I'm back from a supplier that sells upright microscopes to laboratories from a catalogue. Its users scan slides by hand and lose their place. It wants a motorized XY stage that bolts to the microscope, about 300 a year, for dry rooms.

Travel is 75 mm sideways (X) and 50 mm front to back (Y), at 30 mm/s, with 5 kg anywhere on the holder. Steps are 0.1 µm or finer. It must return within 1 µm from one side and 2 µm from either, with its axes square within 40 arcseconds. The ends of travel must be sensed, and each must adjust inward by 5 mm or more, so that low objectives miss the holder.

Holders drop into a recess 160 x 107 mm, 4.5 mm deep with R6 corners. They rest on their short ends, on six M2.5 threads: two rows 143 mm apart, at a pitch of 45 mm.

The microscope's bracket has a flat face reaching 70 mm either side of the optical axis. It has two M4 threads 112 mm apart, 40.5 mm in front of the axis, and a plain hole 61 mm behind it for an M4 from below. Fitting must need no dismantling. The 50 mm condenser must reach the holder at every position, and its 95 mm carrier rises 4 mm above the bracket's face.

Holder seat to bracket face: 20 mm at most. Nothing may stand more than 17 mm above the seat, where the nosepiece swings. Below the bracket's face, 40 mm is free to the right of the bracket and 5 mm elsewhere. At mid travel the stage stays within 340 x 220 mm, and it weighs under 3 kg.

The separate controller gives 24 V, finely graded up to 1 A a winding, through one 25-way female D-sub. It also reads each stage's correction data there.

The maker has general machining, sheet-metal, printing and assembly shops, and suppliers for castings, mouldings, extrusions, grinding, coating, electronics and catalogue motion parts.

The designer's answer:

The hard numbers are the 20 mm between holder seat and bracket, and the 2 µm from either side. The first wants a very flat stack. The second wants little friction and a stiff path from each motor to its plate.

The load sets the guides. With 5 kg on the holder's end, 75 mm from its middle, and X at full travel, 50 N stands 112.5 mm from the optical axis. My Y guide rows are 88.5 mm out, so that load hangs 24 mm outside one row and lifts the other by 50 × 24 / 177 = 7 N. The stage's own weight only about balances that, so the guides must hold upward as well as downward.

**Three plates in 17 mm**

I use a base on the bracket, a middle plate that runs on it in Y, and a top plate that runs on the middle one in X. Small bolted crossed-roller ways are the obvious guide. A pair is about 12 mm wide, and only 21.5 mm lies between the holder recess and the plate's edge. The 9.5 mm left is too little for the recess wall plus an outer wall with adjusting screws, which together need about 15 mm. The stage could grow 11 mm deeper and still fit, but that spends half the slack in depth and adds steel.

Instead I lay hardened 1 mm square wires straight into grooves in the plates, four to a row, with caged 3 mm balls between them. The top plate's 119 mm tongue runs between two rims of the middle plate, so guide and plate share the same height. The Y rows run between the base's edges and two rails under the middle plate. Holder seat to bracket face comes to 16.9 mm.

X has 14 balls a row at a pitch of 10 mm, and Y has 11. The cages travel half as far as the plates, so 181 mm and 140 mm wires keep every ball on its track up to the hard stops. At full X travel the load stands 93.75 mm from the middle of the X balls. The end ball carries 50/28 + 4,690 × 65/45,500 = 8.5 N, or up to 16 N with the load at a corner of the holder, where one row takes nearly all of it. In Y the load puts up to 57 N on a row, 66 mm from the middle of its balls, so its end ball carries 57/11 + 57 × 66 × 50/11,000 = 22 N. At 45° and with preload that is 22 × √2 + 10 = 41 N in the contact. In the 1.6 mm track it gives about 1,700 MPa, against the 4,200 MPa of ISO 76. One row of each axis rests on a stainless steel strip pushed by set screws. I aim for a mean preload of 5 N a ball in X and 10 N in Y.

The openings follow the condenser. At both ends of travel at once, the top plate's opening leaves a radius of 53.5 − 25 = 28.5 mm, and the middle plate's leaves 34 mm. The base's 122 mm aperture has one lug at the rear for the M4 at 61 mm.

**Where the drives sit**

If the Y motor sat on the base, the X motor and its switches would need wires flexing inside the stage on every line of a scan. I put both drives and the connector on the middle plate. Only the outside cable moves, by 50 mm.

The X screw lies along the front edge, only 2 mm above its ball rows. The Y drive could stand at plate level on the right, with a shorter top plate. But the plate's whole right edge would then close against its housing, with the drive's full thrust behind it. I hang the Y drive under the right end, where 40 mm is free. The price is a screw 21 mm below its ball rows.

**Steps and thrust**

A stepper needs no encoder, and the controller's graded current suits it. On a 1 mm ball screw a full step is 5 µm, so 0.1 µm needs 50 microsteps. A 2 mm lead would halve the motor speed, but also double the step and halve the thrust. At 30 mm/s the screw turns at 1,800 rpm. A 28 mm motor, 40 mm long, still gives about 0.055 N m there: 2π × 0.055 / 0.001 = 346 N, or about 300 N after losses. Y needs far less. It moves about 7.2 kg, and reaching speed in 0.1 s takes 7.2 × 0.3 = 2.2 N plus a newton or so of drag. The motor's own rotor, 35 g and 15 mm across, resists like another 39 kg at this lead, and coupling and screw like 10 kg, so they add 49 × 0.3 = 15 N. At stall, 0.1 N m gives 628 N, or about 560 N after losses, and I size the links and stops for that. The X tab's dowel holes are pressed hardest: 560 × 27 / 18 = 840 N across and 280 N along, on 3 × 1.3 mm, make 227 MPa, and 6061-T6 yields at 276.

A bellows coupling joins motor and 6 mm screw. Two angular-contact bearings at the motor end take thrust both ways, and a small bearing at the tail carries only sideways load. Bearing block, cap and tail block are the same on both axes. In X a bracket holds the nut, and a 2 mm tab joins it to the top plate. In Y a one-piece link reaches under the right rail to the base. Dowels carry the thrust in both.

At the left end of X the tab closes to 2 mm from the edge of its slot in the front cover. Open to the cover's top, that slot would stand 7.8 mm high over the top plate, enough for a fingertip. So the cover's lip runs on above the tab, 1 mm clear of it, and leaves 3 mm. The top plate's front edge is straight, as notches beside the tab would open another 3.3 mm below the lip.

**Ends of travel**

Each axis has two normally closed switches in slots, which adjust 8 mm inward and 0.5 mm outward. Hard stops stand 1.5 mm past the nominal limits. They have no buffers, so the controller must brake in the 1 mm that a switch set right out leaves, at 0.45 m/s² or more. The blow if a switch fails is still to be worked out, and buffers added if the stops can't take it.

**Making it**

At 300 a year no casting or moulding tool is justified. Plates, rails, blocks and links are milled from 6061-T6 and mostly anodised. Milling lets me cut the motor's pilot and the bearing seat in one set-up from the same side, so the bearings go in from there and a threaded cap closes them. Cap and spacer are turned from 303 stainless steel. Covers and motor boxes are 1 mm steel, laser-cut, folded and powder coated. Switch plates and clamps are laser-cut too. Motors, screws, couplings, bearings, wires, cages, switches, connectors and the memory chip are bought.

**Wiring**

The X leads run along the front cover and through a channel under the middle plate, 11 mm wide and 5.2 mm deep, which passes a motor plug. The right rail keeps them off the base. The Y leads go straight into their own housing. A small board behind the 25-way connector has six sockets. It also carries an 8 kB memory chip for the correction data.

**Putting it together**

The top plate goes between the rims, the X cages slide in from the left, and the set screws bring up the preload. Each drive is built on the bench and put on two dowels. The nut is tightened with the carriage near the motor, then the tail block with the carriage near the tail, so both settle on the screw's line. The Y guide is stacked sideways: fixed rail, balls, base, balls, adjusting rail. The fixed rail's m6 dowels have at least 0.022 mm of play over 54 mm, so it can be turned 84 arcseconds either way and squared before tightening. Then come the Y link and drive, board, switches and covers. For service, the covers come off to reach the switches and plugs.

**Check against the brief**

- Travel: met, 75 x 50 mm between limits.
- Speed: at 1 A a winding, 30 mm/s leaves 300 − 18 = 282 N, or 0.045 N m, for the drag of nut and bearings, which their makers must confirm; to be tested at the limited current.
- Payload: 5 kg is carried by calculation; sag with the load at one end is to be tested.
- Steps of 0.1 µm: met nominally; the real motion is to be tested.
- Return within 1 µm from one side: to be tested. One kelvin lengthens the 82 mm of X screw up to the nut by 0.9 µm, so the motors' heat must be worked out too. From either side I estimate 1.4 to 1.8 µm against 2 at full current, but no sum shows it yet. Less current adds lag, so this must be worked out from the drag and tested at the limited one; past 2 µm, the nut must drag less.
- Squareness: adjustable past 40 arcseconds; the result is to be tested.
- End sensing: met, with 8 mm of inward adjustment.
- Holder recess and bracket holes: met. The front screws are reached through slots with the holder out, so nothing is dismantled.
- Condenser: met, with at least 3.5 mm to spare at the corners of travel. The carrier has 107 mm clear and 5.9 mm of height.
- Seat to bracket: met, 16.9 mm. Above the seat: met, 15.4 mm, at the X motor box's screws.
- Below the bracket's face: met, 34.3 mm on the right and 0.6 mm elsewhere.
- Size: met, 302 x 199 mm. Mass: met, 2.5 kg.
- Controller: met for 24 V, 1 A a winding and one 25-way plug. The correction memory is on the board and has its pins; their order and the data's format are still to be agreed for the controller.

Some weak spots stay open. The top plate's sides are narrow beside the holder recess and give way under preload, so the end balls in X carry most of it and the middle ones little; their shares under 5 kg are still to be worked out. More preload would raise drag and spend the 2 µm. A slit stays open between front cover and top plate, so spills can get in; the guides' bare steel suits the brief's dry rooms only. There is no encoder, and only motor current holds position.

One hazard must go before release. Either axis can push 300 N at full speed and about 560 N at stall, enough to crush a finger, and stopping it is left to the controller. A move in Y takes only about 2 + 1 + 15 = 18 N plus the drag of the preloaded nut and bearings, so the running current must be limited, to a level still to be worked out and tested, as less current may spend some of the 2 µm. The model doesn't yet have this limit.

design.py (build123d, millimetres) builds the pieces and their assembly, and ends with product, the parts list, where each made piece names the folder of its shop programs. Its other words: bodies: what moves as one, the first standing still; joins: how the copies of a body hold; joints: a tree, each at 0 in the pose drawn; stops: copies that meet at the end of a range; couples: gears, screws, belts and cables; followers: pushed along until they touch; cables: drawn only; order: each copy with the way it comes from, and how far; show: about six seconds of the product at work; stands: false if it is held, hung or bolted down; mounted: what a wall, door or bench holds; planet: wheels on a carrier; part_of: the larger machine; carries: the load of its use; yearly: how many are made in a year; spec: the ratings, loads, sizes and flows of such a product; drives: what moves each axis; tools: tool points with their payload; unit: two parts of one bought reducer or screw. Part 1 of 3:

FILE: design.py
"""Motorized XY stage for upright microscopes: 75 x 50 mm of travel, two steppers on 1 mm ball screws."""

from math import acos, cos, degrees, radians, tan
from typing import NamedTuple

from build123d import *


# ---------------------------------------------------------------- the plate stack
# The three plates share one origin: the optical axis, in the top face.
TOP_HEIGHT = 55.65
LEFT, RIGHT, HALF_DEPTH = -105, 146, 75
LIP, TOP_BOTTOM = -3, -9.5
RIM_TOP, FLOOR, MIDDLE_BOTTOM, END_BOTTOM = -3.3, -10, -15.5, -17
BASE_TOP, BASE_THICK = -15.9, 5.5
BASE_BOTTOM = BASE_TOP - BASE_THICK
X_TRAVEL, Y_TRAVEL = 75, 50
OVERTRAVEL = 1.5  # from limit switch to hard stop
X_REACH, Y_REACH = X_TRAVEL / 2 + OVERTRAVEL, Y_TRAVEL / 2 + OVERTRAVEL

# Top plate
POCKET_LENGTH, POCKET_WIDTH, POCKET_RADIUS, SEAT = 160, 107, 6, -4.5
OPENING_LENGTH, OPENING_RADIUS = 135, 5.5
LEDGE_CHAMFER, LEDGE_CHAMFER_RADIUS = 3.5, 10
HOLDER_HOLE_SPAN, HOLDER_HOLE_PITCH = 143, 45
TAB_X = 13
TAB_WIDTH, TAB_THICK, TAB_END, TAB_SCREW_SPAN, TAB_SCREW_Y = 24, 2, 3.3, 16, -66
TAB_DOWEL_Y, TAB_DOWEL_LENGTH, TAB_DOWEL_MOUTH = -71.5, 5, 3.8

# Middle plate
APERTURE_WIDTH, APERTURE_LENGTH = 80, 118
ACCESS_SPAN, ACCESS_WIDTH, ACCESS_LENGTH, ACCESS_Y = 112, 10, 25, -40.5
RELIEF_RADIUS, RELIEF_Y, RELIEF_TOP = 30, 37, -11.5
PAD, PAD_END, PAD_RADIUS = 1, 100.3, 6  # seat of the X drive
TIP_WAY_LENGTH, TIP_WAY_WIDTH, TIP_WAY_DEPTH = 100, 5.5, 1  # room for the tips of the tab screws
CHANNEL_X, CHANNEL_Y, CHANNEL_END = 96, -67.5, 137  # way of the X leads; the fixed rail keeps them off the base
CHANNEL_WIDTH, CHANNEL_TOP, CHANNEL_BEND = 11, -10.3, 7.7  # passes a motor plug

# Base plate
BASE_APERTURE, BASE_LUG_RADIUS, BASE_LUG_BLEND = 122, 7.5, 5.5

# ---------------------------------------------------------------- ball guides on wire races
X_ROW, X_ROW_Z = 60, -6.5
Y_ROW, Y_ROW_Z = 88.5, BASE_TOP - BASE_THICK / 2
GUIDE_GAP, GROOVE, GROOVE_DEPTH = 1, 3.5, 1.25
BALL, WIRE, WIRE_CHAMFER, TRACK_RADIUS, BALL_PITCH = 3, 1, 0.15, 1.6, 10
RUN_IN, RUN_IN_LENGTH = 0.25, 3  # lead-in at both ends of a track
BALL_GAP = 0.005  # the gib screws close it and preload the rows, with a mean of 5 N a ball in X and 10 N in Y
WIRE_OFF = (GROOVE - WIRE) / 2
TRACK_OFF = WIRE_OFF + (TRACK_RADIUS - BALL / 2 - BALL_GAP) * cos(radians(45))
X_BALLS, Y_BALLS = 14, 11  # in each row
CAGE_THICK, CAGE_HEIGHT, CAGE_RIB, CAGE_RIB_HEIGHT, CAGE_POCKET = 0.6, 5, 2.4, 1.3, 3.1
X_RACE, Y_RACE = 181, 140
GIB_THICK, GIB_HEIGHT, GIB_PLAY, GIB_PITCH, X_GIB_SCREWS, Y_GIB_SCREWS = 4, 3.4, 1, 18, 10, 8
GIB_ROOM = 0.3  # behind each gib, for the sizes' scatter and to slacken the rows
GIB_GROOVE = GROOVE_DEPTH + GIB_THICK + GIB_ROOM
GIB_POCKET_END, GIB_CUTTER = 95, 25  # the X gib's pocket runs out before the plate's ends
RAIL_WIDTH, RAIL_THICK, RAIL_SCREW_X, RAIL_SCREW_PITCH, RAIL_DOWEL_SPANS, RAIL_COUNTERBORE = 16, 6.5, 100, 36, (54, 72), 3.2
RAIL_INNER = Y_ROW + GUIDE_GAP / 2
RAIL_OUTER = RAIL_INNER + RAIL_WIDTH
DOWEL, DOWEL_LENGTH, RACE_PIN_LENGTH, SET_SCREW_LENGTH = 3, 10, 6, 8
END_SCREW, END_SCREW_LENGTH, END_SCREW_SEAT = 2.5, 12, 4.7  # close the ends of the outer grooves
STOP_PIN, STOP_MOUTH, PRESS, SLIP, MOUTH = 5, 5.4, -0.03, 0.03, 0.6
DOWEL_PRESS, DOWEL_SLIP, DOWEL_MOUTH = DOWEL + PRESS, DOWEL + SLIP, DOWEL + MOUTH
X_RACE_END, Y_RACE_END = (X_RACE + DOWEL) / 2, (Y_RACE + DOWEL) / 2

# ---------------------------------------------------------------- the drive, alike on both axes
# Along the screw, x counts from the back of the motor flange. Blocks have y toward their mounting face.
AXIS_OFF = 22.5
X_START, X_AXIS_Y, X_AXIS_Z = -102, -HALF_DEPTH - PAD - AXIS_OFF, -4.5
Y_AXIS_X, Y_AXIS_Z = 117, END_BOTTOM - AXIS_OFF
X_NUT, Y_NUT = TAB_X - X_START, 75  # middle of the nut's saddle at mid travel
ARM_LENGTH, X_TAIL, Y_TAIL = 26, 172.5, 117
FOOT_END, X_STOP = (X_NUT + s * (X_REACH + ARM_LENGTH / 2) for s in (-1, 1))  # the bearing block's foot and a pin are the hard stops of X
X_STOP_Z, X_STOP_IN = -6.8, 6

MOTOR, MOTOR_LENGTH, MOTOR_HOLE_SPAN, PILOT, PILOT_HEIGHT = 28, 40, 23, 22, 1.5  # NEMA 11
MOTOR_SHAFT, MOTOR_SHAFT_LENGTH, MOTOR_TAPPED, X_LEAD_OFF, Y_LEAD_OFF, LEAD_START = 5, 15, 3.2, 17.5, 16.1, -38
FLANGE, FLANGE_THICK, FLANGE_RADIUS, PILOT_SEAT = 28.2, 7, 1.5, 1.7
HEAD_SEAT, HEAD_ROOM, HEAD_INNER, HEAD_SLOT = -3.5, 9, 7.5, 3.9  # reliefs for the motor screws
BLOCK_LOW, BLOCK_HIGH, BLOCK_LENGTH, BLOCK_FILLET = -9, 12.3, 39.5, 5
FOOT_INNER, FOOT_HIGH, HEEL, POST_LENGTH = 14.5, 1, -11, 8.5
BLOCK_SCREWS, BLOCK_DOWELS, BLOCK_SCREW_Z = (49.5, 57.5), (18, 43), -6
COUPLING_BORE, SEAT_START, SHOULDER_BORE = 15, 29.3, 9.2
WINDOW_LENGTH, WINDOW_WIDTH, WINDOW_RADIUS, WINDOW_FLOOR = 20, 13, 3.5, -3
THRUST_BORE, THRUST_OUTER, THRUST_WIDTH, THRUST_START = 4, 11, 4.5, 29  # angular-contact pair
THRUST_END = THRUST_START + 2 * THRUST_WIDTH
CAP, CAP_PITCH, CAP_LENGTH, CAP_THREAD = 14, 0.5, 4, (24.5, 28.5)  # M14 x 0.5
CAP_NOSE, CAP_NOSE_LENGTH, CAP_CHAMFER, CAP_BORE, CAP_KEY = 12.6, 1.2, 0.35, 8.2, 8  # takes an 8 mm hexagon key
CAP_START, CAP_CORE = THRUST_START - CAP_LENGTH, CAP - CAP_PITCH
SPACER_OUTER, SPACER_BORE, SPACER_LENGTH, SPACER_CHAMFER, LOCKNUT = 6.4, 4.1, 4.2, 0.15, 3.2
COUPLING, COUPLING_START, COUPLING_LENGTH, HUB_LENGTH = 12, 1, 20, 6.5
CLAMP_SCREW_OFF, CLAMP_SCREW_SEAT, CLAMP_SCREW_IN = 4.1, -1.8, 2.5
SCREW, SCREW_LEAD, SCREW_END, SCREW_START, THREAD_START, THREAD_END = 6, 1, 3, 14, 21.5, 25.5
SCREW_FLATS, SCREW_FLATS_AT = 5, (1, 5)  # for a spanner, before the tail shoulder
TAIL_LENGTH, TAIL_FOOT_END, TAIL_SCREWS, TAIL_SCREW_Z = 7, 20, (10.5, 16.5), -4
TAIL_BEARING, TAIL_BEARING_WIDTH, TAIL_BEARING_IN, CLIP_GROOVE, CLIP_THICK = 9, 4, 1.5, 3.2, 0.6  # bearing 684
NUT_BODY, NUT_LENGTH, NUT_FLANGE, NUT_FLANGE_THICK, NUT_FLATS, NUT_HOLE_SPAN = 12, 15, 24, 3.5, 16, 18  # ball nut 0601
BRACKET_LENGTH, BRACKET_LOW, BRACKET_HIGH, CAM_OFF, RAMP_LENGTH, RAMP_RISE = 16, -8, 11, 13.5, 4, 1.8
NUT_SEAT = NUT_BODY + 0.4  # the nut finds the screw's line before its flange is tightened
ARM_START, ARM_END, ARM_TOP, ARM_BOTTOM, ARM_FILLET = 12.8, 21.5, 4.5, -3.5, 3
ARM_HOLE, ARM_HOLE_SPAN, DRIVE_DOWEL_SPAN = 17.5, 8, 18
LINK_WIDTH, LINK_END, LINK_PAD, LINK_HOLE, LINK_RELIEF = 24, 42, 29.5, 37, 1.1  # the Y link's blade, across from the screw
LINK_SIDE, RISER_INNER, RISER_OUTER, RISER_LOW = 12.3, 11.5, 16.5, 5.5
LINK_TOP, LINK_SHIFT = BASE_BOTTOM - Y_AXIS_Z, (LINK_WIDTH - BRACKET_LENGTH) / 2
LINK_Y = Y_NUT + LINK_SHIFT - HALF_DEPTH
LEAD_IN = 0.3

# Limit switches
SWITCH_LENGTH, SWITCH_HEIGHT, SWITCH_THICK, SWITCH_FACE = 18.5, 6.5, 5.3, 15.3
SWITCH_HOLE_SPAN, SWITCH_HOLE_IN, PEG, PEG_LENGTH, WIRE_IN, WIRE_HEIGHTS = 13, 3.3, 3, 1.4, 5.4, (1.6, 3)
PLUNGER_OUT, PLUNGER_STROKE, TRIP_OFF = 3.2, 2.1, 5.5  # opens after 0.8 of its stroke
SWITCH_PLATE, SLOT_WIDTH = 1.5, 3.2
SET_INWARD, SET_OUTWARD = 8, 0.5  # set right out, a switch still opens 1 mm before the hard stop
SLOT_LENGTH, SLOT_INWARD = SWITCH_HOLE_SPAN + PEG + SET_INWARD + SET_OUTWARD, (SET_INWARD - SET_OUTWARD) / 2
CLAMP_LENGTH, CLAMP_WIDTH, CLAMP_THICK = 20, 6, 3
PLATE_SCREW_OFF, PLATE_SCREW_SIDE, PLATE_SCREWS, TAIL_PLATE_SCREW_OFF = 11.5, 9.5, (8, 24), -6.5
Y_PLATE_INNER, Y_PLATE_OUTER, Y_PLATE_OVER = 6, 23, 4
X_SADDLES, Y_SADDLE, SADDLE_OFF = (44, 115, 176), 26, 18.35

# ---------------------------------------------------------------- covers
SHEET, BEND, RELIEF = 1, 1, 0.5
X_COVER_LEFT, X_COVER_RIGHT, X_COVER_FRONT, X_COVER_REAR = -101.8, 103.6, -122, -75.3
X_COVER_TOP, X_COVER_BOTTOM, X_COVER_LIP = X_AXIS_Z + BLOCK_HIGH + SHEET, -15.5, 1
X_LIP_START, TAB_WAY, TAB_WAY_TOP, CORNER_GAP, SEAM = -93, (-38.5, 66), 3, 0.3, 0.2  # the tab's way is too low for a fingertip
X_WALL_REAR, FIT_GAP = -75.9, 0.5
COVER_SCREW_X, COVER_SCREW_OFFS = 4.2, (20.4, -5.7)
BUTTON = (97, -6.5)
X_PILLAR = 45
Y_COVER_TOP, Y_COVER_BOTTOM, Y_COVER_END, Y_COVER_FRONT_EDGE, Y_COVER_CORNER = -17.4, -54, 74.8, 130.5, 2
Y_COVER_LEFT = Y_AXIS_X - RISER_OUTER - FIT_GAP - SHEET
Y_WALL_TOP = Y_AXIS_Z + BRACKET_HIGH - FIT_GAP  # leaves a 7 mm slit under the rail for the link's blade
Y_WALL_STEP, Y_WALL_LOW = -57, -39  # the wall's front end, beside the bearing block
LEAD_NOTCH_X, LEAD_NOTCH_HEIGHT = 137.5, 15
Y_PILLARS, Y_PILLAR = ((141.3, -59), (140, 69), (111, 70)), 36
BOX_LENGTH, BOX_GAP, BOX_LEFT, BOX_RIGHT, BOX_HEIGHT, BOX_BEND = 48.4, 0.2, 15.6, -21.9, 30.8, 0.8
BOX_TOP = FLANGE / 2 + SHEET
BOX_BOTTOM = BOX_TOP - BOX_HEIGHT
BOX_SCREW_X, BOX_SCREW_SPAN = -3.7, 8
COUNTERSINK, HEAD_RIM = 3.8, 0.3  # ISO 2009 M2

# ---------------------------------------------------------------- connector and board
DSUB_X, DSUB_Y = RIGHT - SHEET, 34.5
DSUB_LENGTH, DSUB_HEIGHT, DSUB_LOCK_SPAN, DSUB_PITCH, DSUB_ROWS = 53, 12.6, 47.04, 2.77, 2.84  # D-sub 25, IEC 60807
DSUB_FIRST_ROW, DSUB_EAR_IN, DSUB_EAR_THICK, DSUB_ROOM = 10.94, 9.52, 2.5, 0.5
LOCK_LUG = 6.2  # the screw locks clamp the flange to two lugs of the Y cover
BOARD_LEFT, BOARD_RIGHT, BOARD_FRONT, BOARD_REAR, BOARD_RADIUS = 124.3, 144.3, -42, 63, 2.5
BOARD_BACK, BOARD_THICK, BOARD_ROOM, BOARD_POCKET_TOP, BOARD_PAD, BOARD_LAND_BLEND = -14, 1.6, 0.5, -11.2, 6, 2.6
BOARD_LEDGES = (127, 139.5)  # bear the board on both sides of the connector's pins
BOARD_FACE = BOARD_BACK - BOARD_THICK
DSUB_Z = BOARD_FACE - DSUB_HEIGHT / 2
BOARD_SCREWS = [(DSUB_X - DSUB_EAR_IN, DSUB_Y + s * DSUB_LOCK_SPAN / 2) for s in (-1, 1)] + [(134.3, -37.5)]
MOTOR_SOCKET_X, MOTOR_SOCKETS = 134.5, (-17, -4)
LIMIT_SOCKET_X, LIMIT_SOCKETS = 141, (-20, -12.5, -5, 2.5)
MEMORY = (130, -28)
PH_PITCH, PH_WIDTH, PH_HEIGHT, PH_MATED = 2, 4.5, 6, 8  # JST PH
MOTOR_LEAD, SWITCH_WIRE = 3, 0.9

PITCH = {1.6: 0.35, 2: 0.4, 2.5: 0.45, 3: 0.5, 4: 0.7}
DRILL_POINT = 0.3  # of the diameter, at 118 degrees
CLEAR = {2: 2.4, 2.5: 2.9, 3: 3.4, 4: 4.5}
PLUS_X, MINUS_X, PLUS_Y, MINUS_Y, UP, DOWN = (1, 0, 0), (-1, 0, 0), (0, 1, 0), (0, -1, 0), (0, 0, 1), (0, 0, -1)
SIDES = (-1, 1)
ON_FLOOR = (Align.CENTER, Align.CENTER, Align.MIN)
HANGING = (Align.CENTER, Align.CENTER, Align.MAX)


# ================================================================ hole patterns
class Holes(NamedTuple):
    """Like holes in one face: drilled, reamed or tapped, with a counterbore (d, depth) or a countersink (d)."""

    name: str
    at: list
    along: tuple
    d: float
    depth: float
    kind: str = "drill"
    blind: bool = False
    counterbore: tuple = None
    countersink: float = None

    @property
    def core(self):
        """The drill that goes before the tap or reamer."""
        return round(self.d - {"tap": PITCH.get(self.d), "ream": self.d - round(self.d) + 0.2, "drill": 0}[self.kind], 2)

    @property
    def drilled(self):
        """How deep the drill's full diameter goes in a blind hole."""
        return self.depth + self.blind * (2 * PITCH[self.d] if self.kind == "tap" else 0.6)


def facing(point, way):
    """A place at point with its z axis along way."""
    return Plane(origin=point, z_dir=way).location


def drill(patterns):
    """Cuts hole patterns into the part being built."""
    for holes in patterns:
        with Locations(*[facing(point, -Vector(holes.along)) for point in holes.at]):
            if holes.counterbore:
                CounterBoreHole(holes.d / 2, holes.counterbore[0] / 2, holes.counterbore[1], holes.depth)
            elif holes.countersink:
                CounterSinkHole(holes.d / 2, holes.countersink / 2, holes.depth, 90)
            else:
                Hole(holes.d / 2, holes.depth)
            if holes.blind:
                Hole(holes.core / 2, holes.drilled)
                with Locations((0, 0, -holes.drilled)):
                    Cone(0, holes.core / 2, DRILL_POINT * holes.core, align=HANGING, mode=Mode.SUBTRACT)


def row(count, pitch):
    """Evenly spaced places about zero."""
    return [(k - (count - 1) / 2) * pitch for k in range(count)]


def square(span):
    return [(a, b) for a in row(2, span) for b in row(2, span)]


def panel(x0, x1, y0, y1, radius=0, mode=Mode.ADD):
    """Adds a rectangle between four edges to the sketch being built."""
    with Locations(((x0 + x1) / 2, (y0 + y1) / 2)):
        if radius:
            RectangleRounded(abs(x1 - x0), abs(y1 - y0), radius, mode=mode)
        else:
            Rectangle(abs(x1 - x0), abs(y1 - y0), mode=mode)


def slab(x0, x1, y0, y1, z0, z1, mode=Mode.ADD):
    """Adds a box between six faces to the part being built."""
    with Locations(((x0 + x1) / 2, (y0 + y1) / 2, (z0 + z1) / 2)):
        Box(abs(x1 - x0), abs(y1 - y0), abs(z1 - z0), mode=mode)


def corners(sketch, *points):
    return [sketch.vertices().sort_by_distance((x, y, 0))[0] for x, y in points]


def turned(points):
    """Half a section (x, radius), to be revolved about the x axis."""
    with BuildSketch() as half:
        Polygon(*points, align=None)
    return half.sketch


def level(sketch, z):
    return Plane.XY.offset(z) * sketch


TONGUE, RIM = X_ROW - GUIDE_GAP / 2, X_ROW + GUIDE_GAP / 2
BASE_HALF = Y_ROW - GUIDE_GAP / 2
FRONT_SEAT = -HALF_DEPTH - PAD
RAIL_ROOM = RAIL_OUTER + FIT_GAP  # the middle plate's step and the Y cover stand clear of the fixed rail, which its dowels alone place
RAIL_SCREWS, RAIL_DOWELS = row(4, RAIL_SCREW_PITCH), [row(2, span) for span in RAIL_DOWEL_SPANS]
X_ENDS, Y_ENDS = row(2, 2 * X_RACE_END), row(2, 2 * Y_RACE_END)
X_STOP_X = X_START + X_STOP + STOP_PIN / 2
Y_STOPS = [LINK_Y + s * (Y_REACH + (LINK_WIDTH + STOP_PIN) / 2) for s in SIDES]
DRIVE_DOWELS = row(2, DRIVE_DOWEL_SPAN)
DOWEL_IN = DOWEL_LENGTH / 2
RACE_PIN_IN = RACE_PIN_LENGTH - GROOVE_DEPTH


def mount_screws(tail):
    """Places (along, across the screw) on the mounting faces of one drive's two blocks."""
    return [(u, BLOCK_SCREW_Z) for u in BLOCK_SCREWS] + [(tail + u, TAIL_SCREW_Z) for u in TAIL_SCREWS]


def end_screw_holes(at, along, wall, groove):
    """Holes through a wall into its race groove; with its head seated, a screw's tip is level with the groove's mouth."""
    return Holes("race end holes", at, along, END_SCREW, wall - groove, "tap", counterbore=(END_SCREW_SEAT, wall - END_SCREW_LENGTH))


X_MOUNT_SCREWS, Y_MOUNT_SCREWS = mount_screws(X_TAIL), mount_screws(Y_TAIL)

TOP_HOLES = [
    Holes("holder holes", [(x, y, SEAT) for x in row(2, HOLDER_HOLE_SPAN) for y in row(3, HOLDER_HOLE_PITCH)], DOWN, 2.5, SEAT - TOP_BOTTOM, "tap"),
    Holes("tab holes", [(TAB_X + x, TAB_SCREW_Y, 0) for x in row(2, TAB_SCREW_SPAN)], DOWN, 3, -LIP, "tap"),
    Holes("tab dowel holes", [(TAB_X + x, TAB_DOWEL_Y, 0) for x in DRIVE_DOWELS], DOWN, DOWEL_PRESS, -LIP, "ream", countersink=DOWEL_MOUTH),
    *[Holes("race pin holes", [(x, s * (TONGUE - GROOVE_DEPTH), X_ROW_Z) for x in X_ENDS], (0, -s, 0), DOWEL_PRESS, RACE_PIN_IN, "ream", True) for s in SIDES],
]
MIDDLE_HOLES = [
    Holes("rail screw holes", [(s * RAIL_SCREW_X, y, MIDDLE_BOTTOM) for s in SIDES for y in RAIL_SCREWS], UP, 3, FLOOR - MIDDLE_BOTTOM, "tap"),
    Holes("rail dowel holes", [(-s * RAIL_SCREW_X, y, MIDDLE_BOTTOM) for s, places in zip(SIDES, RAIL_DOWELS) for y in places], UP, DOWEL_SLIP, FLOOR - MIDDLE_BOTTOM, "ream", countersink=DOWEL_MOUTH),
    Holes("Y block and pillar holes", [(Y_AXIS_X + w, u - HALF_DEPTH, END_BOTTOM) for u, w in Y_MOUNT_SCREWS] + [(*Y_PILLARS[0], END_BOTTOM)], UP, 3, FLOOR - END_BOTTOM, "tap"),
    Holes("rear pillar holes", [(*p, END_BOTTOM) for p in Y_PILLARS[1:]], UP, 3, 6.8, "tap", True),
    Holes("Y block dowel holes", [(Y_AXIS_X + BLOCK_SCREW_Z, u - HALF_DEPTH, END_BOTTOM) for u in BLOCK_DOWELS], UP, DOWEL_SLIP, FLOOR - END_BOTTOM, "ream", countersink=DOWEL_MOUTH),
    Holes("board screw holes", [(*p, BOARD_BACK) for p in BOARD_SCREWS], UP, 3, FLOOR - BOARD_BACK, "tap"),
    Holes("X block and pillar holes", [(X_START + u, FRONT_SEAT, X_AXIS_Z + w) for u, w in X_MOUNT_SCREWS] + [(BUTTON[0], FRONT_SEAT, BUTTON[1])], PLUS_Y, 3, 7.5, "tap", True),
    Holes("X block dowel holes", [(X_START + u, FRONT_SEAT, X_AXIS_Z + BLOCK_SCREW_Z) for u in BLOCK_DOWELS], PLUS_Y, DOWEL_SLIP, DOWEL_IN + 0.5, "ream", True, countersink=DOWEL_MOUTH),
    Holes("stop pin hole", [(X_STOP_X, FRONT_SEAT, X_STOP_Z)], PLUS_Y, STOP_PIN + PRESS, X_STOP_IN, "ream", True, countersink=STOP_MOUTH),
    end_screw_holes([(x, FRONT_SEAT, X_ROW_Z) for x in X_ENDS], PLUS_Y, -FRONT_SEAT - RIM, GROOVE_DEPTH),
    end_screw_holes([(x, HALF_DEPTH, X_ROW_Z) for x in X_ENDS], MINUS_Y, HALF_DEPTH - RIM, GIB_GROOVE),
    Holes("gib screw holes", [(x, HALF_DEPTH, X_ROW_Z) for x in row(X_GIB_SCREWS, GIB_PITCH)], MINUS_Y, 3, HALF_DEPTH - RIM - GIB_GROOVE, "tap"),
]
BASE_HOLES = [
    Holes("rear mounting hole", [(0, BASE_APERTURE / 2, BASE_BOTTOM)], UP, 4, BASE_THICK, "tap"),  # M4 to the microscope's stage bracket
    Holes("front mounting holes", [(x, ACCESS_Y, BASE_TOP) for x in row(2, ACCESS_SPAN)], DOWN, CLEAR[4], BASE_THICK, counterbore=(8, 4)),  # sinks the head of an ISO 4762 M4
    Holes("link holes", [(Y_AXIS_X - LINK_HOLE, LINK_Y + y, BASE_BOTTOM) for y in row(2, ARM_HOLE_SPAN)], UP, 3, BASE_THICK, "tap"),
    Holes("link dowel holes", [(Y_AXIS_X - LINK_HOLE, LINK_Y + y, BASE_BOTTOM) for y in DRIVE_DOWELS], UP, DOWEL_PRESS, BASE_THICK, "ream", countersink=DOWEL_MOUTH),
    *[Holes("race pin holes", [(s * (BASE_HALF - GROOVE_DEPTH), y, Y_ROW_Z) for y in Y_ENDS], (-s, 0, 0), DOWEL_PRESS, RACE_PIN_IN, "ream", True) for s in SIDES],
]
# A rail's origin is the middle of its top inner edge, with +x outward.
RAIL_HOLE_X, RAIL_ROW_Z = RAIL_SCREW_X - RAIL_INNER, Y_ROW_Z - MIDDLE_BOTTOM
RAIL_SCREW_HOLES = Holes("screw holes", [(RAIL_HOLE_X, y, -RAIL_THICK) for y in RAIL_SCREWS], UP, CLEAR[3], RAIL_THICK, counterbore=(6, RAIL_COUNTERBORE))
FIXED_RAIL_HOLES = [
    RAIL_SCREW_HOLES,
    Holes("dowel holes", [(RAIL_HOLE_X, y, 0) for y in RAIL_DOWELS[0]], DOWN, DOWEL_PRESS, RAIL_THICK, "ream", countersink=DOWEL_MOUTH),
    Holes("stop pin holes", [(RAIL_HOLE_X, y, -RAIL_THICK) for y in Y_STOPS], UP, STOP_PIN + PRESS, RAIL_THICK, "ream", countersink=STOP_MOUTH),
    end_screw_holes([(RAIL_WIDTH, y, RAIL_ROW_Z) for y in Y_ENDS], MINUS_X, RAIL_WIDTH, GROOVE_DEPTH),
]
GIB_RAIL_HOLES = [
    RAIL_SCREW_HOLES,
    Holes("dowel holes", [(RAIL_HOLE_X, y, -RAIL_THICK) for y in RAIL_DOWELS[1]], UP, DOWEL_PRESS, RAIL_THICK, "ream", countersink=DOWEL_MOUTH),
    Holes("gib screw holes", [(RAIL_WIDTH, y, RAIL_ROW_Z) for y in row(Y_GIB_SCREWS, GIB_PITCH)], MINUS_X, 3, RAIL_WIDTH - GIB_GROOVE, "tap"),
    end_screw_holes([(RAIL_WIDTH, y, RAIL_ROW_Z) for y in Y_ENDS], MINUS_X, RAIL_WIDTH, GIB_GROOVE),
]
BLOCK_HOLES = [  # the X drive uses the holes in the z faces, the Y drive those in the y faces
    Holes("motor screw holes", [(-FLANGE_THICK, y, z) for y, z in square(MOTOR_HOLE_SPAN)], PLUS_X, 2.7, FLANGE_THICK + HEAD_SEAT),
    Holes("X motor box holes", [(BOX_SCREW_X, y, FLANGE / 2) for y in row(2, BOX_SCREW_SPAN)], DOWN, 2, 4.4, "tap", True),
    Holes("X cover holes", [(COVER_SCREW_X, y, BLOCK_HIGH) for y in COVER_SCREW_OFFS], DOWN, 2, 4.4, "tap", True),
    Holes("X switch plate holes", [(x, PLATE_SCREW_OFF, BLOCK_LOW) for x in PLATE_SCREWS], UP, 2, 4.2, "tap", True),
    Holes("Y motor box holes", [(BOX_SCREW_X, FLANGE / 2, z) for z in row(2, BOX_SCREW_SPAN)], MINUS_Y, 2, 4.4, "tap", True),
    Holes("Y switch plate hole", [(PLATE_SCREWS[1], BLOCK_LOW, PLATE_SCREW_SIDE)], PLUS_Y, 2, 4.2, "tap", True),
    Holes("mounting holes", [(x, AXIS_OFF, BLOCK_SCREW_Z) for x in BLOCK_SCREWS], MINUS_Y, CLEAR[3], AXIS_OFF - FOOT_INNER),
    Holes("dowel holes", [(x, AXIS_OFF, BLOCK_SCREW_Z) for x in BLOCK_DOWELS], MINUS_Y, DOWEL_PRESS, DOWEL_IN, "ream", True, countersink=DOWEL_MOUTH),
]
TAIL_HOLES = [  # no dowel: the block settles on the screw's line before it is tightened
    Holes("bearing seat", [(0, 0, 0)], PLUS_X, TAIL_BEARING, TAIL_LENGTH, "ream", countersink=TAIL_BEARING + 2 * LEAD_IN),
    Holes("X switch plate holes", [(TAIL_LENGTH / 2, y, BLOCK_LOW) for y in (PLATE_SCREW_OFF, TAIL_PLATE_SCREW_OFF)], UP, 2, 4.2, "tap", True),
    Holes("Y switch plate hole", [(TAIL_LENGTH / 2, BLOCK_LOW, PLATE_SCREW_SIDE)], PLUS_Y, 2, 4.2, "tap", True),
    Holes("mounting holes", [(x, AXIS_OFF, TAIL_SCREW_Z) for x in TAIL_SCREWS], MINUS_Y, CLEAR[3], AXIS_OFF - FOOT_INNER),
]
NUT_HOLES = Holes("nut screw holes", [(BRACKET_LENGTH / 2, y, 0) for y in row(2, NUT_HOLE_SPAN)], MINUS_X, 3, 7.5, "tap", True)  # face the tail
BRACKET_HOLES = [
    NUT_HOLES,
    Holes("arm holes", [(x, ARM_HOLE, ARM_TOP) for x in row(2, ARM_HOLE_SPAN)], DOWN, 3, ARM_TOP - ARM_BOTTOM, "tap"),
    Holes("dowel holes", [(x, ARM_HOLE, ARM_TOP) for x in DRIVE_DOWELS], DOWN, DOWEL_PRESS, ARM_TOP - ARM_BOTTOM, "ream", countersink=DOWEL_MOUTH),
]
# The tab's origin is midway between its two screws in the top plate.
TAB_ARM = X_AXIS_Y + ARM_HOLE - TAB_SCREW_Y
TAB_HOLES = [
    Holes("screw holes", [(x, y, 0) for y, span in ((0, TAB_SCREW_SPAN), (TAB_ARM, ARM_HOLE_SPAN)) for x in row(2, span)], UP, CLEAR[3], TAB_THICK),
    Holes("dowel holes", [(x, y, 0) for y in (TAB_DOWEL_Y - TAB_SCREW_Y, TAB_ARM) for x in DRIVE_DOWELS], UP, DOWEL_SLIP, TAB_THICK, "ream", countersink=TAB_DOWEL_MOUTH),
]
# The origins of nut bracket and link lie on the screw's axis, in the middle of the saddle.
LINK_HOLES = [
    NUT_HOLES,
    Holes("screw holes", [(LINK_SHIFT + x, LINK_HOLE, LINK_TOP) for x in row(2, ARM_HOLE_SPAN)], DOWN, CLEAR[3], LINK_TOP - BRACKET_HIGH),
    Holes("dowel holes", [(LINK_SHIFT + x, LINK_HOLE, LINK_TOP) for x in DRIVE_DOWELS], DOWN, DOWEL_SLIP, LINK_TOP - BRACKET_HIGH, "ream", countersink=DOWEL_MOUTH),
]
X_PLATE_SCREWS = [(x, PLATE_SCREW_OFF) for x in PLATE_SCREWS] + [(X_TAIL + TAIL_LENGTH / 2, y) for y in (PLATE_SCREW_OFF, TAIL_PLATE_SCREW_OFF)]
Y_PLATE_SCREWS = [(x, -PLATE_SCREW_SIDE) for x in (PLATE_SCREWS[1], Y_TAIL + TAIL_LENGTH / 2)]
X_PLATE_HOLES, Y_PLATE_HOLES = ([Holes("screw holes", [(*p, 0) for p in points], UP, CLEAR[2], SWITCH_PLATE, countersink=COUNTERSINK)] for points in (X_PLATE_SCREWS, Y_PLATE_SCREWS))
X_SWITCHES = [X_NUT + s * (X_TRAVEL / 2 + TRIP_OFF) for s in SIDES]
Y_SWITCHES = [Y_NUT + s * (Y_TRAVEL / 2 + TRIP_OFF) for s in SIDES]
PEG_X, SWITCH_SCREW_X = row(2, SWITCH_HOLE_SPAN)
CLAMP_HOLES = [
    Holes("screw hole", [(SWITCH_SCREW_X, 0, CLAMP_THICK)], DOWN, 3, CLAMP_THICK, "tap"),
    Holes("peg hole", [(PEG_X, 0, CLAMP_THICK)], DOWN, CLEAR[3], CLAMP_THICK),
]
X_COVER_HOLES = [Holes("screw holes", [(X_START + COVER_SCREW_X, X_AXIS_Y + y, X_COVER_TOP) for y in COVER_SCREW_OFFS], DOWN, CLEAR[2], SHEET, countersink=COUNTERSINK)]
Y_COVER_HOLES = [Holes("pillar screw holes", [(*p, Y_COVER_BOTTOM) for p in Y_PILLARS], UP, CLEAR[3], SHEET)]
HOOD_HOLES = [Holes("screw holes", [(BOX_SCREW_X, y, BOX_TOP) for y in row(2, BOX_SCREW_SPAN)], DOWN, CLEAR[2], SHEET, countersink=COUNTERSINK)]


# ================================================================ plates and guides
def make_top_plate():
    with BuildPart() as plate:
        slab(LEFT, RIGHT, -HALF_DEPTH, HALF_DEPTH, LIP, 0)
        slab(LEFT, RIGHT, -TONGUE, TONGUE, TOP_BOTTOM, LIP)
        for s in SIDES:  # race grooves
            slab(LEFT, RIGHT, s * TONGUE, s * (TONGUE - GROOVE_DEPTH), X_ROW_Z - GROOVE / 2, X_ROW_Z + GROOVE / 2, Mode.SUBTRACT)
        with BuildSketch():  # holder pocket
            RectangleRounded(POCKET_LENGTH, POCKET_WIDTH, POCKET_RADIUS)
        extrude(amount=SEAT, mode=Mode.SUBTRACT)
        with BuildSketch():
            RectangleRounded(OPENING_LENGTH, POCKET_WIDTH, OPENING_RADIUS)
        extrude(amount=TOP_BOTTOM, mode=Mode.SUBTRACT)
        with BuildSketch(Plane.XY.offset(TOP_BOTTOM)):  # room for the condenser under the ledges
            RectangleRounded(OPENING_LENGTH + 2 * LEDGE_CHAMFER, POCKET_WIDTH, LEDGE_CHAMFER_RADIUS)
        extrude(amount=LEDGE_CHAMFER + 1, taper=45, mode=Mode.SUBTRACT)
        drill(TOP_HOLES)
    return plate.part


def middle_outline():
    with BuildSketch() as outline:
        panel(LEFT, RIGHT, FRONT_SEAT, HALF_DEPTH)
        run_out = PAD_END - PAD_RADIUS + (PAD * (2 * PAD_RADIUS - PAD)) ** 0.5
        panel(run_out, RIGHT + 3 * PAD_RADIUS, -HALF_DEPTH - 3 * PAD_RADIUS, -HALF_DEPTH, PAD_RADIUS, Mode.SUBTRACT)
    return outline.sketch


def middle_openings():
    """The condenser's aperture, and the slots through which the base's screws are reached."""
    with BuildSketch() as openings:
        SlotOverall(APERTURE_LENGTH, APERTURE_WIDTH, rotation=90)
        with Locations(*[(x, ACCESS_Y) for x in row(2, ACCESS_SPAN)]):
            SlotOverall(ACCESS_LENGTH, ACCESS_WIDTH, rotation=90)
    return openings.sketch


def tip_way():
    with BuildSketch() as way:
        with Locations((TAB_X, TAB_SCREW_Y)):
            SlotOverall(TIP_WAY_LENGTH, TIP_WAY_WIDTH)
    return way.sketch


def lead_channel():
    with BuildSketch() as channel:
        with BuildLine() as way:
            FilletPolyline((CHANNEL_X, FRONT_SEAT - CHANNEL_WIDTH), (CHANNEL_X, CHANNEL_Y), (CHANNEL_END, CHANNEL_Y), radius=CHANNEL_BEND)
        SlotArc(Wire(way.edges()), CHANNEL_WIDTH)
    return channel.sketch


def gib_pocket():
    """Deepens the rear race groove; its ends are the cutter's run-outs."""
    with BuildSketch() as pocket:
        with Locations((0, RIM + GIB_GROOVE - GIB_CUTTER / 2)):
            SlotCenterToCenter(2 * GIB_POCKET_END, GIB_CUTTER)
    return pocket.sketch


def board_pocket():
    with BuildSketch() as pocket:
        panel(BOARD_LEFT - BOARD_ROOM, BOARD_RIGHT + BOARD_ROOM, BOARD_FRONT - BOARD_ROOM, BOARD_REAR + BOARD_ROOM, BOARD_RADIUS + BOARD_ROOM)
    return pocket.sketch


def solder_room():
    """The deeper room for the board's solder joints, between two ledges and the lands of its three screws."""
    (x, near), (_, rear), (_, front) = BOARD_SCREWS
    (left, right), wall, land = BOARD_LEDGES, BOARD_RIGHT + BOARD_ROOM, BOARD_PAD / 2
    with BuildSketch() as room:
        Polygon((left, front + land), (wall, front + land), (wall, near - land), (x - land, near - land), (x - land, near + land), (right, near + land),
                (right, rear - land), (left, rear - land), align=None)
        fillet(room.vertices(), BOARD_LAND_BLEND)
    return room.sketch


DSUB_NOTCH = (DSUB_Y - DSUB_LENGTH / 2 - DSUB_ROOM, DSUB_Y + DSUB_LENGTH / 2 + DSUB_ROOM)
DSUB_NOTCH_TOP = BOARD_FACE + 0.3


def make_middle_plate():
    with BuildPart() as plate:
        extrude(level(middle_outline(), END_BOTTOM), RIM_TOP - END_BOTTOM, dir=UP)
        slab(LEFT, RIGHT, -RIM, RIM, FLOOR, RIM_TOP, Mode.SUBTRACT)
        slab(LEFT, RAIL_ROOM, FRONT_SEAT, HALF_DEPTH, END_BOTTOM, MIDDLE_BOTTOM, Mode.SUBTRACT)
        for s in SIDES:  # race grooves
            slab(LEFT, RIGHT, s * RIM, s * (RIM + GROOVE_DEPTH), X_ROW_Z - GROOVE / 2, X_ROW_Z + GROOVE / 2, Mode.SUBTRACT)
        extrude(level(gib_pocket(), X_ROW_Z - GROOVE / 2), GROOVE, dir=UP, mode=Mode.SUBTRACT)
        extrude(level(middle_openings(), MIDDLE_BOTTOM), FLOOR - MIDDLE_BOTTOM, dir=UP, mode=Mode.SUBTRACT)
        extrude(level(tip_way(), RIM_TOP), TIP_WAY_DEPTH, dir=DOWN, mode=Mode.SUBTRACT)
        with Locations((0, RELIEF_Y, MIDDLE_BOTTOM)):
            Cylinder(RELIEF_RADIUS, RELIEF_TOP - MIDDLE_BOTTOM, align=ON_FLOOR, mode=Mode.SUBTRACT)
        for sketch, top in ((lead_channel(), CHANNEL_TOP), (board_pocket(), BOARD_BACK), (solder_room(), BOARD_POCKET_TOP)):
            extrude(level(sketch, END_BOTTOM), top - END_BOTTOM, dir=UP, mode=Mode.SUBTRACT)
        slab(DSUB_X - DSUB_EAR_IN, RIGHT, *DSUB_NOTCH, END_BOTTOM, DSUB_NOTCH_TOP, Mode.SUBTRACT)
        drill(MIDDLE_HOLES)
    return plate.part


def base_aperture():
    with BuildSketch() as aperture:
        Circle(BASE_APERTURE / 2)
        with Locations((0, BASE_APERTURE / 2)):
            Circle(BASE_LUG_RADIUS, mode=Mode.SUBTRACT)
        fillet(corners(aperture, *[(s * BASE_LUG_RADIUS, BASE_APERTURE / 2) for s in SIDES]), BASE_LUG_BLEND)
    return aperture.sketch


def make_base_plate():
    with BuildPart() as plate:
        with BuildSketch(Plane.XY.offset(BASE_BOTTOM)):
            Rectangle(2 * BASE_HALF, 2 * HALF_DEPTH)
            add(base_aperture(), mode=Mode.SUBTRACT)
        extrude(amount=BASE_THICK)
        for s in SIDES:  # race grooves
            slab(s * BASE_HALF, s * (BASE_HALF - GROOVE_DEPTH), -HALF_DEPTH, HALF_DEPTH, Y_ROW_Z - GROOVE / 2, Y_ROW_Z + GROOVE / 2, Mode.SUBTRACT)
        drill(BASE_HOLES)
    return plate.part


def rail(groove_depth, holes):
    with BuildPart() as strip:
        slab(0, RAIL_WIDTH, -HALF_DEPTH, HALF_DEPTH, -RAIL_THICK, 0)
        slab(0, groove_depth, -HALF_DEPTH, HALF_DEPTH, RAIL_ROW_Z - GROOVE / 2, RAIL_ROW_Z + GROOVE / 2, Mode.SUBTRACT)
        drill(holes)
    return strip.part


def make_fixed_rail():
    return rail(GROOVE_DEPTH, FIXED_RAIL_HOLES)


def make_adjusting_rail():
    return rail(GIB_GROOVE, GIB_RAIL_HOLES)


def gib(length):
    with BuildPart() as strip:
        Box(length - GIB_PLAY, GIB_THICK, GIB_HEIGHT)
    return strip.part


def make_x_gib():
    return gib(X_RACE)


def make_y_gib():
    return gib(Y_RACE)


# ================================================================ drive pieces
def block_plan():
    """The bearing block from above: flange, body and foot."""
    with BuildSketch() as plan:
        Polygon((-FLANGE_THICK, -FLANGE / 2), (0, -FLANGE / 2), (0, BLOCK_LOW), (BLOCK_LENGTH, BLOCK_LOW), (BLOCK_LENGTH, FOOT_INNER), (FOOT_END, FOOT_INNER),
                (FOOT_END, AXIS_OFF), (0, AXIS_OFF), (0, FLANGE / 2), (-FLANGE_THICK, FLANGE / 2), align=None)
        fillet(corners(plan, (0, BLOCK_LOW), (BLOCK_LENGTH, FOOT_INNER)), BLOCK_FILLET)
    return plan.sketch


def block_top_step():
    """Where the block is cut down to its foot, behind the post that carries the cover."""
    with BuildSketch() as step:
        panel(POST_LENGTH, FOOT_END + BLOCK_FILLET, FOOT_INNER, AXIS_OFF + 2 * BLOCK_FILLET, BLOCK_FILLET)
        panel(BLOCK_LENGTH, FOOT_END, 0, AXIS_OFF)
    return step.sketch


def head_reliefs():
    """Slots behind the flange's corners, for the heads of the motor screws."""
    with BuildSketch() as slots:
        for s in SIDES:
            panel(HEAD_SEAT, HEAD_SEAT + HEAD_SLOT, s * HEAD_INNER, s * (FOOT_INNER + HEAD_SLOT), 1.6)
        panel(0, POST_LENGTH, FOOT_INNER, AXIS_OFF, mode=Mode.SUBTRACT)
    return slots.sketch


def make_bearing_block():
    half = FLANGE / 2
    with BuildPart() as block:
        extrude(level(block_plan(), -half), FLANGE, dir=UP)
        slab(0, FOOT_END, -half, AXIS_OFF, BLOCK_HIGH, half, Mode.SUBTRACT)
        slab(0, FOOT_END, -half, FOOT_INNER, -half, BLOCK_LOW, Mode.SUBTRACT)
        slab(0, FOOT_END, FOOT_INNER, AXIS_OFF, -half, HEEL, Mode.SUBTRACT)
        fillet(block.edges().filter_by(Axis.X).group_by(Axis.X)[0], FLANGE_RADIUS)
        extrude(level(block_top_step(), FOOT_HIGH), half, dir=UP, mode=Mode.SUBTRACT)
        for s in SIDES:
            extrude(level(head_reliefs(), s * HEAD_ROOM), half, dir=(0, 0, s), mode=Mode.SUBTRACT)
        slab(0, FOOT_END, HEAD_INNER, FOOT_INNER, HEAD_ROOM, half, Mode.SUBTRACT)  # ways for the key
        slab(POST_LENGTH, FOOT_END, FOOT_INNER, AXIS_OFF, HEAD_ROOM, half, Mode.SUBTRACT)
        slab(0, FOOT_END, -half, BLOCK_LOW, HEAD_ROOM, half, Mode.SUBTRACT)
        face, pilot_floor = -FLANGE_THICK, PILOT_SEAT - FLANGE_THICK
        revolve(turned([(face, 0), (face, PILOT / 2 + LEAD_IN), (face + LEAD_IN, PILOT / 2), (pilot_floor, PILOT / 2), (pilot_floor, COUPLING_BORE / 2),
                        (CAP_THREAD[0], COUPLING_BORE / 2), (CAP_THREAD[0], CAP / 2), (CAP_THREAD[1], CAP / 2), (CAP_THREAD[1], CAP_CORE / 2), (SEAT_START, CAP_CORE / 2),
                        (SEAT_START, THRUST_OUTER / 2 + LEAD_IN), (SEAT_START + LEAD_IN, THRUST_OUTER / 2), (THRUST_END, THRUST_OUTER / 2), (THRUST_END, SHOULDER_BORE / 2),
                        (BLOCK_LENGTH, SHOULDER_BORE / 2), (BLOCK_LENGTH, 0)]), Axis.X, mode=Mode.SUBTRACT)
        with BuildSketch(Plane.XY.offset(BLOCK_LOW)):  # window to the coupling's screws
            panel(COUPLING_START, COUPLING_START + WINDOW_LENGTH, -WINDOW_WIDTH / 2, WINDOW_WIDTH / 2, WINDOW_RADIUS)
        extrude(amount=WINDOW_FLOOR - BLOCK_LOW, mode=Mode.SUBTRACT)
        drill(BLOCK_HOLES)
    return block.part


def make_bearing_cap():
    """Screws into the block and clamps the outer rings with its nose, before the ball screw goes in."""
    bore, thread = CAP_BORE / 2, CAP_LENGTH - CAP_NOSE_LENGTH
    with BuildPart() as cap:
        with BuildSketch(Plane.XZ):
            Polygon((bore, 0), (CAP / 2, 0), (CAP / 2, thread - CAP_CHAMFER), (CAP / 2 - CAP_CHAMFER, thread), (CAP_NOSE / 2, thread), (CAP_NOSE / 2, CAP_LENGTH), (bore, CAP_LENGTH), align=None)
        revolve(axis=Axis.Z)
        with BuildSketch():
            RegularPolygon(CAP_KEY / 2, 6, major_radius=False)
        extrude(amount=CAP_LENGTH, mode=Mode.SUBTRACT)
    return cap.part


def make_bearing_spacer():
    with BuildPart() as spacer:
        Cylinder(SPACER_OUTER / 2, SPACER_LENGTH, align=ON_FLOOR)
        Hole(SPACER_BORE / 2)
        chamfer(spacer.edges().filter_by(GeomType.CIRCLE), SPACER_CHAMFER)
    return spacer.part


TAIL_PROFILE = [(BLOCK_LOW, BLOCK_LOW), (AXIS_OFF, BLOCK_LOW), (AXIS_OFF, FOOT_HIGH), (FOOT_INNER, BLOCK_HIGH), (BLOCK_LOW, BLOCK_HIGH)]


def make_tail_block():
    with BuildPart() as block:
        with BuildSketch(Plane.YZ):
            Polygon(*TAIL_PROFILE, align=None)
        extrude(amount=TAIL_LENGTH)
        slab(TAIL_LENGTH, TAIL_FOOT_END, FOOT_INNER, AXIS_OFF, BLOCK_LOW, FOOT_HIGH)
        drill(TAIL_HOLES)
    return block.part


SADDLE_END = BRACKET_LENGTH / 2
CAM = [(-SADDLE_END, RAMP_RISE - CAM_OFF), (RAMP_LENGTH - SADDLE_END, -CAM_OFF), (SADDLE_END - RAMP_LENGTH, -CAM_OFF), (SADDLE_END, RAMP_RISE - CAM_OFF)]


def nut_saddle():
    """Cuts the nut's seat into the part being built; it is open below, so that it goes over the nut of a finished drive."""
    slab(-SADDLE_END, SADDLE_END, -NUT_SEAT / 2, NUT_SEAT / 2, BRACKET_LOW, NUT_SEAT / 2, Mode.SUBTRACT)


def bracket_plan():
    """The nut bracket from above: a cam with two ramps, the body, and the longer arm."""
    arm = ARM_LENGTH / 2
    with BuildSketch() as plan:
        Polygon(*CAM, (SADDLE_END, ARM_START), (arm, ARM_START), (arm, ARM_END), (-arm, ARM_END), (-arm, ARM_START), (-SADDLE_END, ARM_START), align=None)
        fillet(corners(plan, (-SADDLE_END, ARM_START)), ARM_FILLET)
    return plan.sketch


def make_nut_bracket():
    """Carries the X ball nut; its two ramps press the limit switches."""
    arm = ARM_LENGTH / 2
    with BuildPart() as bracket:
        extrude(level(bracket_plan(), BRACKET_LOW), BRACKET_HIGH - BRACKET_LOW, dir=UP)
        for span in ((ARM_TOP, BRACKET_HIGH), (BRACKET_LOW, ARM_BOTTOM)):
            slab(-arm, arm, ARM_START, ARM_END, *span, Mode.SUBTRACT)
            slab(-arm, -SADDLE_END, 0, ARM_START, *span, Mode.SUBTRACT)
        nut_saddle()
        drill(BRACKET_HOLES)
    return bracket.part


def tab_outline():
    with BuildSketch() as outline:
        panel(-TAB_WIDTH / 2, TAB_WIDTH / 2, TAB_ARM - ARM_HOLE + ARM_START + FIT_GAP, TAB_END, 1)
    return outline.sketch


def make_x_tab():
    return flat_piece(tab_outline(), TAB_THICK, TAB_HOLES)


BLADE_END = LINK_WIDTH - SADDLE_END

def link_plan():
    with BuildSketch() as plan:
        Polygon(*CAM, (SADDLE_END, RISER_INNER), (BLADE_END, RISER_INNER), (BLADE_END, LINK_END), (-SADDLE_END, LINK_END), align=None)
    return plan.sketch


def make_y_link():
    """Carries the Y ball nut and presses its switches; a riser and a flat blade reach over the cover's wall to a pad on the base plate."""
    with BuildPart() as link:
        extrude(level(link_plan(), BRACKET_LOW), LINK_TOP - BRACKET_LOW, dir=UP)
        slab(-SADDLE_END, BLADE_END, -CAM_OFF, LINK_PAD, LINK_TOP - LINK_RELIEF, LINK_TOP, Mode.SUBTRACT)  # clear of the rail
        slab(-SADDLE_END, BLADE_END, -CAM_OFF, RISER_INNER, BRACKET_HIGH, LINK_TOP, Mode.SUBTRACT)  # clear of the bearing block's foot
        slab(-SADDLE_END, BLADE_END, RISER_OUTER, LINK_END, BRACKET_LOW, BRACKET_HIGH, Mode.SUBTRACT)
        slab(-SADDLE_END, BLADE_END, LINK_SIDE, RISER_OUTER, BRACKET_LOW, RISER_LOW, Mode.SUBTRACT)
        slab(SADDLE_END, BLADE_END, RISER_INNER, LINK_SIDE, BRACKET_LOW, RISER_LOW, Mode.SUBTRACT)
        nut_saddle()
        drill(LINK_HOLES)
    return link.part


def switch_slots(places):
    with Locations(*[(x - s * SLOT_INWARD, -SWITCH_FACE - SWITCH_HOLE_IN) for s, x in zip(SIDES, places)]):
        SlotOverall(SLOT_LENGTH, SLOT_WIDTH, mode=Mode.SUBTRACT)


def x_plate_outline():
    """The X switch plate also closes the long cover from below."""
    with BuildSketch() as outline:
        panel(FIT_GAP, X_COVER_RIGHT - SHEET - FIT_GAP - X_START, X_COVER_FRONT + SHEET + FIT_GAP - X_AXIS_Y, AXIS_OFF - FIT_GAP, 2)
        panel(-5, FOOT_END + FIT_GAP, FOOT_INNER - FIT_GAP, AXIS_OFF + 5, 1, Mode.SUBTRACT)
        switch_slots(X_SWITCHES)
    return outline.sketch


def y_plate_outline():
    with BuildSketch() as outline:
        panel(Y_PLATE_SCREWS[0][0] - Y_PLATE_OVER, Y_PLATE_SCREWS[1][0] + Y_PLATE_OVER, -Y_PLATE_OUTER, -Y_PLATE_INNER, 2)
        switch_slots(Y_SWITCHES)
    return outline.sketch


def flat_piece(outline, thickness, holes):
    with BuildPart() as plate:
        extrude(outline, thickness, dir=UP)
        drill(holes)
    return plate.part


def make_x_switch_plate():
    return flat_piece(x_plate_outline(), SWITCH_PLATE, X_PLATE_HOLES)


def make_y_switch_plate():
    return flat_piece(y_plate_outline(), SWITCH_PLATE, Y_PLATE_HOLES)


def clamp_outline():
    with BuildSketch() as outline:
        RectangleRounded(CLAMP_LENGTH, CLAMP_WIDTH, 1)
    return outline.sketch


def make_switch_clamp():
    return flat_piece(clamp_outline(), CLAMP_THICK, CLAMP_HOLES)


# ================================================================ covers
def fold(plane, centre, quadrant, radius, start, end):
    """Adds a quarter bend about centre, drawn in plane, from start to end along the plane's normal."""
    with BuildSketch() as ring:
        with Locations(centre):
            Circle(radius + SHEET)
            Circle(radius, mode=Mode.SUBTRACT)
        panel(centre[0], centre[0] + quadrant[0] * (radius + SHEET), centre[1], centre[1] + quadrant[1] * (radius + SHEET), mode=Mode.INTERSECT)
    extrude(plane.offset(start) * ring.sketch, end - start, dir=plane.z_dir)


ALONG_Y = Plane(origin=(0, 0, 0), x_dir=UP, z_dir=PLUS_Y)  # sketch x is z, sketch y is x
X_LIP_END = X_COVER_RIGHT - SHEET - SEAM


def make_x_cover():
    out = BEND + SHEET
    top, front, rear, right = X_COVER_TOP, X_COVER_FRONT, X_COVER_REAR, X_COVER_RIGHT
    with BuildPart() as cover:
        slab(X_COVER_LEFT, right, front + out, rear - out, top - SHEET, top)
        slab(X_COVER_LEFT, X_LIP_START - SHEET, rear - out, rear, top - SHEET, top)  # ear for the rear screw
        fold(Plane.YZ, (front + out, top - out), (-1, 1), BEND, X_COVER_LEFT, right - out)
        slab(X_COVER_LEFT, right - out, front, front + SHEET, X_COVER_BOTTOM, top - out)
        fold(Plane.XY, (right - out, front + out), (1, -1), BEND, X_COVER_BOTTOM, top - out)
        slab(right - SHEET, right, front + out, X_WALL_REAR, X_COVER_BOTTOM, top - SHEET - SEAM)
        slab(X_LIP_START - SHEET, X_LIP_START, rear - out - RELIEF, rear, top - SHEET, top, Mode.SUBTRACT)  # bend relief
        fold(Plane.YZ, (rear - out, top - out), (1, 1), BEND, X_LIP_START, X_LIP_END)
        slab(X_LIP_START, X_LIP_END, rear - SHEET, rear, X_COVER_LIP, top - out)
        slab(*TAB_WAY, rear - SHEET, rear, X_COVER_LIP, TAB_WAY_TOP, Mode.SUBTRACT)  # the tab travels under the lip
        with Locations(facing((BUTTON[0], front, BUTTON[1]), MINUS_Y)):
            Hole(CLEAR[3] / 2, SHEET)
        drill(X_COVER_HOLES)
    return cover.part


DSUB_NOTCH_BOTTOM = BOARD_FACE - DSUB_HEIGHT - DSUB_ROOM
DSUB_LOCKS = [DSUB_Y + y for y in row(2, DSUB_LOCK_SPAN)]
LOCK_LUGS = [(edge, y - s * LOCK_LUG / 2) for s, edge, y in zip(SIDES, DSUB_NOTCH, DSUB_LOCKS)]
Y_WALL_END = Y_COVER_END - Y_COVER_CORNER - SHEET
Y_FLOOR_END = Y_WALL_END - SHEET  # leaves a bend relief at each corner
Y_FLOOR_EDGE = Y_COVER_END - SHEET - CORNER_GAP
RAIL_ROOM_BOTTOM = MIDDLE_BOTTOM - RAIL_THICK - FIT_GAP


def make_y_cover():
    out, corner = BEND + SHEET, Y_COVER_CORNER + SHEET
    top, bottom, end, floor = Y_COVER_TOP, Y_COVER_BOTTOM, Y_WALL_END, Y_FLOOR_END
    with BuildPart() as cover:
        slab(RIGHT - SHEET, RIGHT, -end, end, bottom + out, top)
        slab(RIGHT - SHEET, RIGHT, *DSUB_NOTCH, DSUB_NOTCH_BOTTOM, top, Mode.SUBTRACT)
        for span in LOCK_LUGS:
            slab(RIGHT - SHEET, RIGHT, *span, DSUB_Z - LOCK_LUG / 2, DSUB_Z + LOCK_LUG / 2)
        with Locations(*[facing((RIGHT, y, DSUB_Z), PLUS_X) for y in DSUB_LOCKS]):
            Hole(CLEAR[3] / 2, SHEET)
        for s, edge in zip(SIDES, (Y_COVER_FRONT_EDGE, Y_COVER_LEFT)):  # end walls
            fold(Plane.XY, (RIGHT - corner, s * end), (1, s), Y_COVER_CORNER, bottom, top)
            slab(edge, RIGHT - corner, s * (Y_COVER_END - SHEET), s * Y_COVER_END, bottom, top)
        slab(Y_COVER_FRONT_EDGE, LEAD_NOTCH_X, -Y_COVER_END, -end, Y_AXIS_Z - LEAD_NOTCH_HEIGHT / 2, Y_AXIS_Z + LEAD_NOTCH_HEIGHT / 2, Mode.SUBTRACT)
        slab(Y_COVER_LEFT, RAIL_ROOM, end, Y_COVER_END, RAIL_ROOM_BOTTOM, top, Mode.SUBTRACT)
        fold(ALONG_Y, (bottom + out, RIGHT - out), (-1, 1), BEND, -floor, floor)
        slab(Y_COVER_LEFT + out, RIGHT - out, -floor, floor, bottom, bottom + SHEET)
        for s in SIDES:  # the floor runs on to the end walls
            slab(Y_COVER_LEFT + out + SHEET, RIGHT - corner - SHEET, s * floor, s * Y_FLOOR_EDGE, bottom, bottom + SHEET)
        fold(ALONG_Y, (bottom + out, Y_COVER_LEFT + out), (-1, -1), BEND, -floor, floor)
        for start, stop, high in ((-floor, Y_WALL_STEP, Y_WALL_LOW), (Y_WALL_STEP, floor, Y_WALL_TOP)):
            slab(Y_COVER_LEFT, Y_COVER_LEFT + SHEET, start, stop, bottom + out, high)
        drill(Y_COVER_HOLES)
    return cover.part


BOX_END = -BOX_GAP - BOX_LENGTH
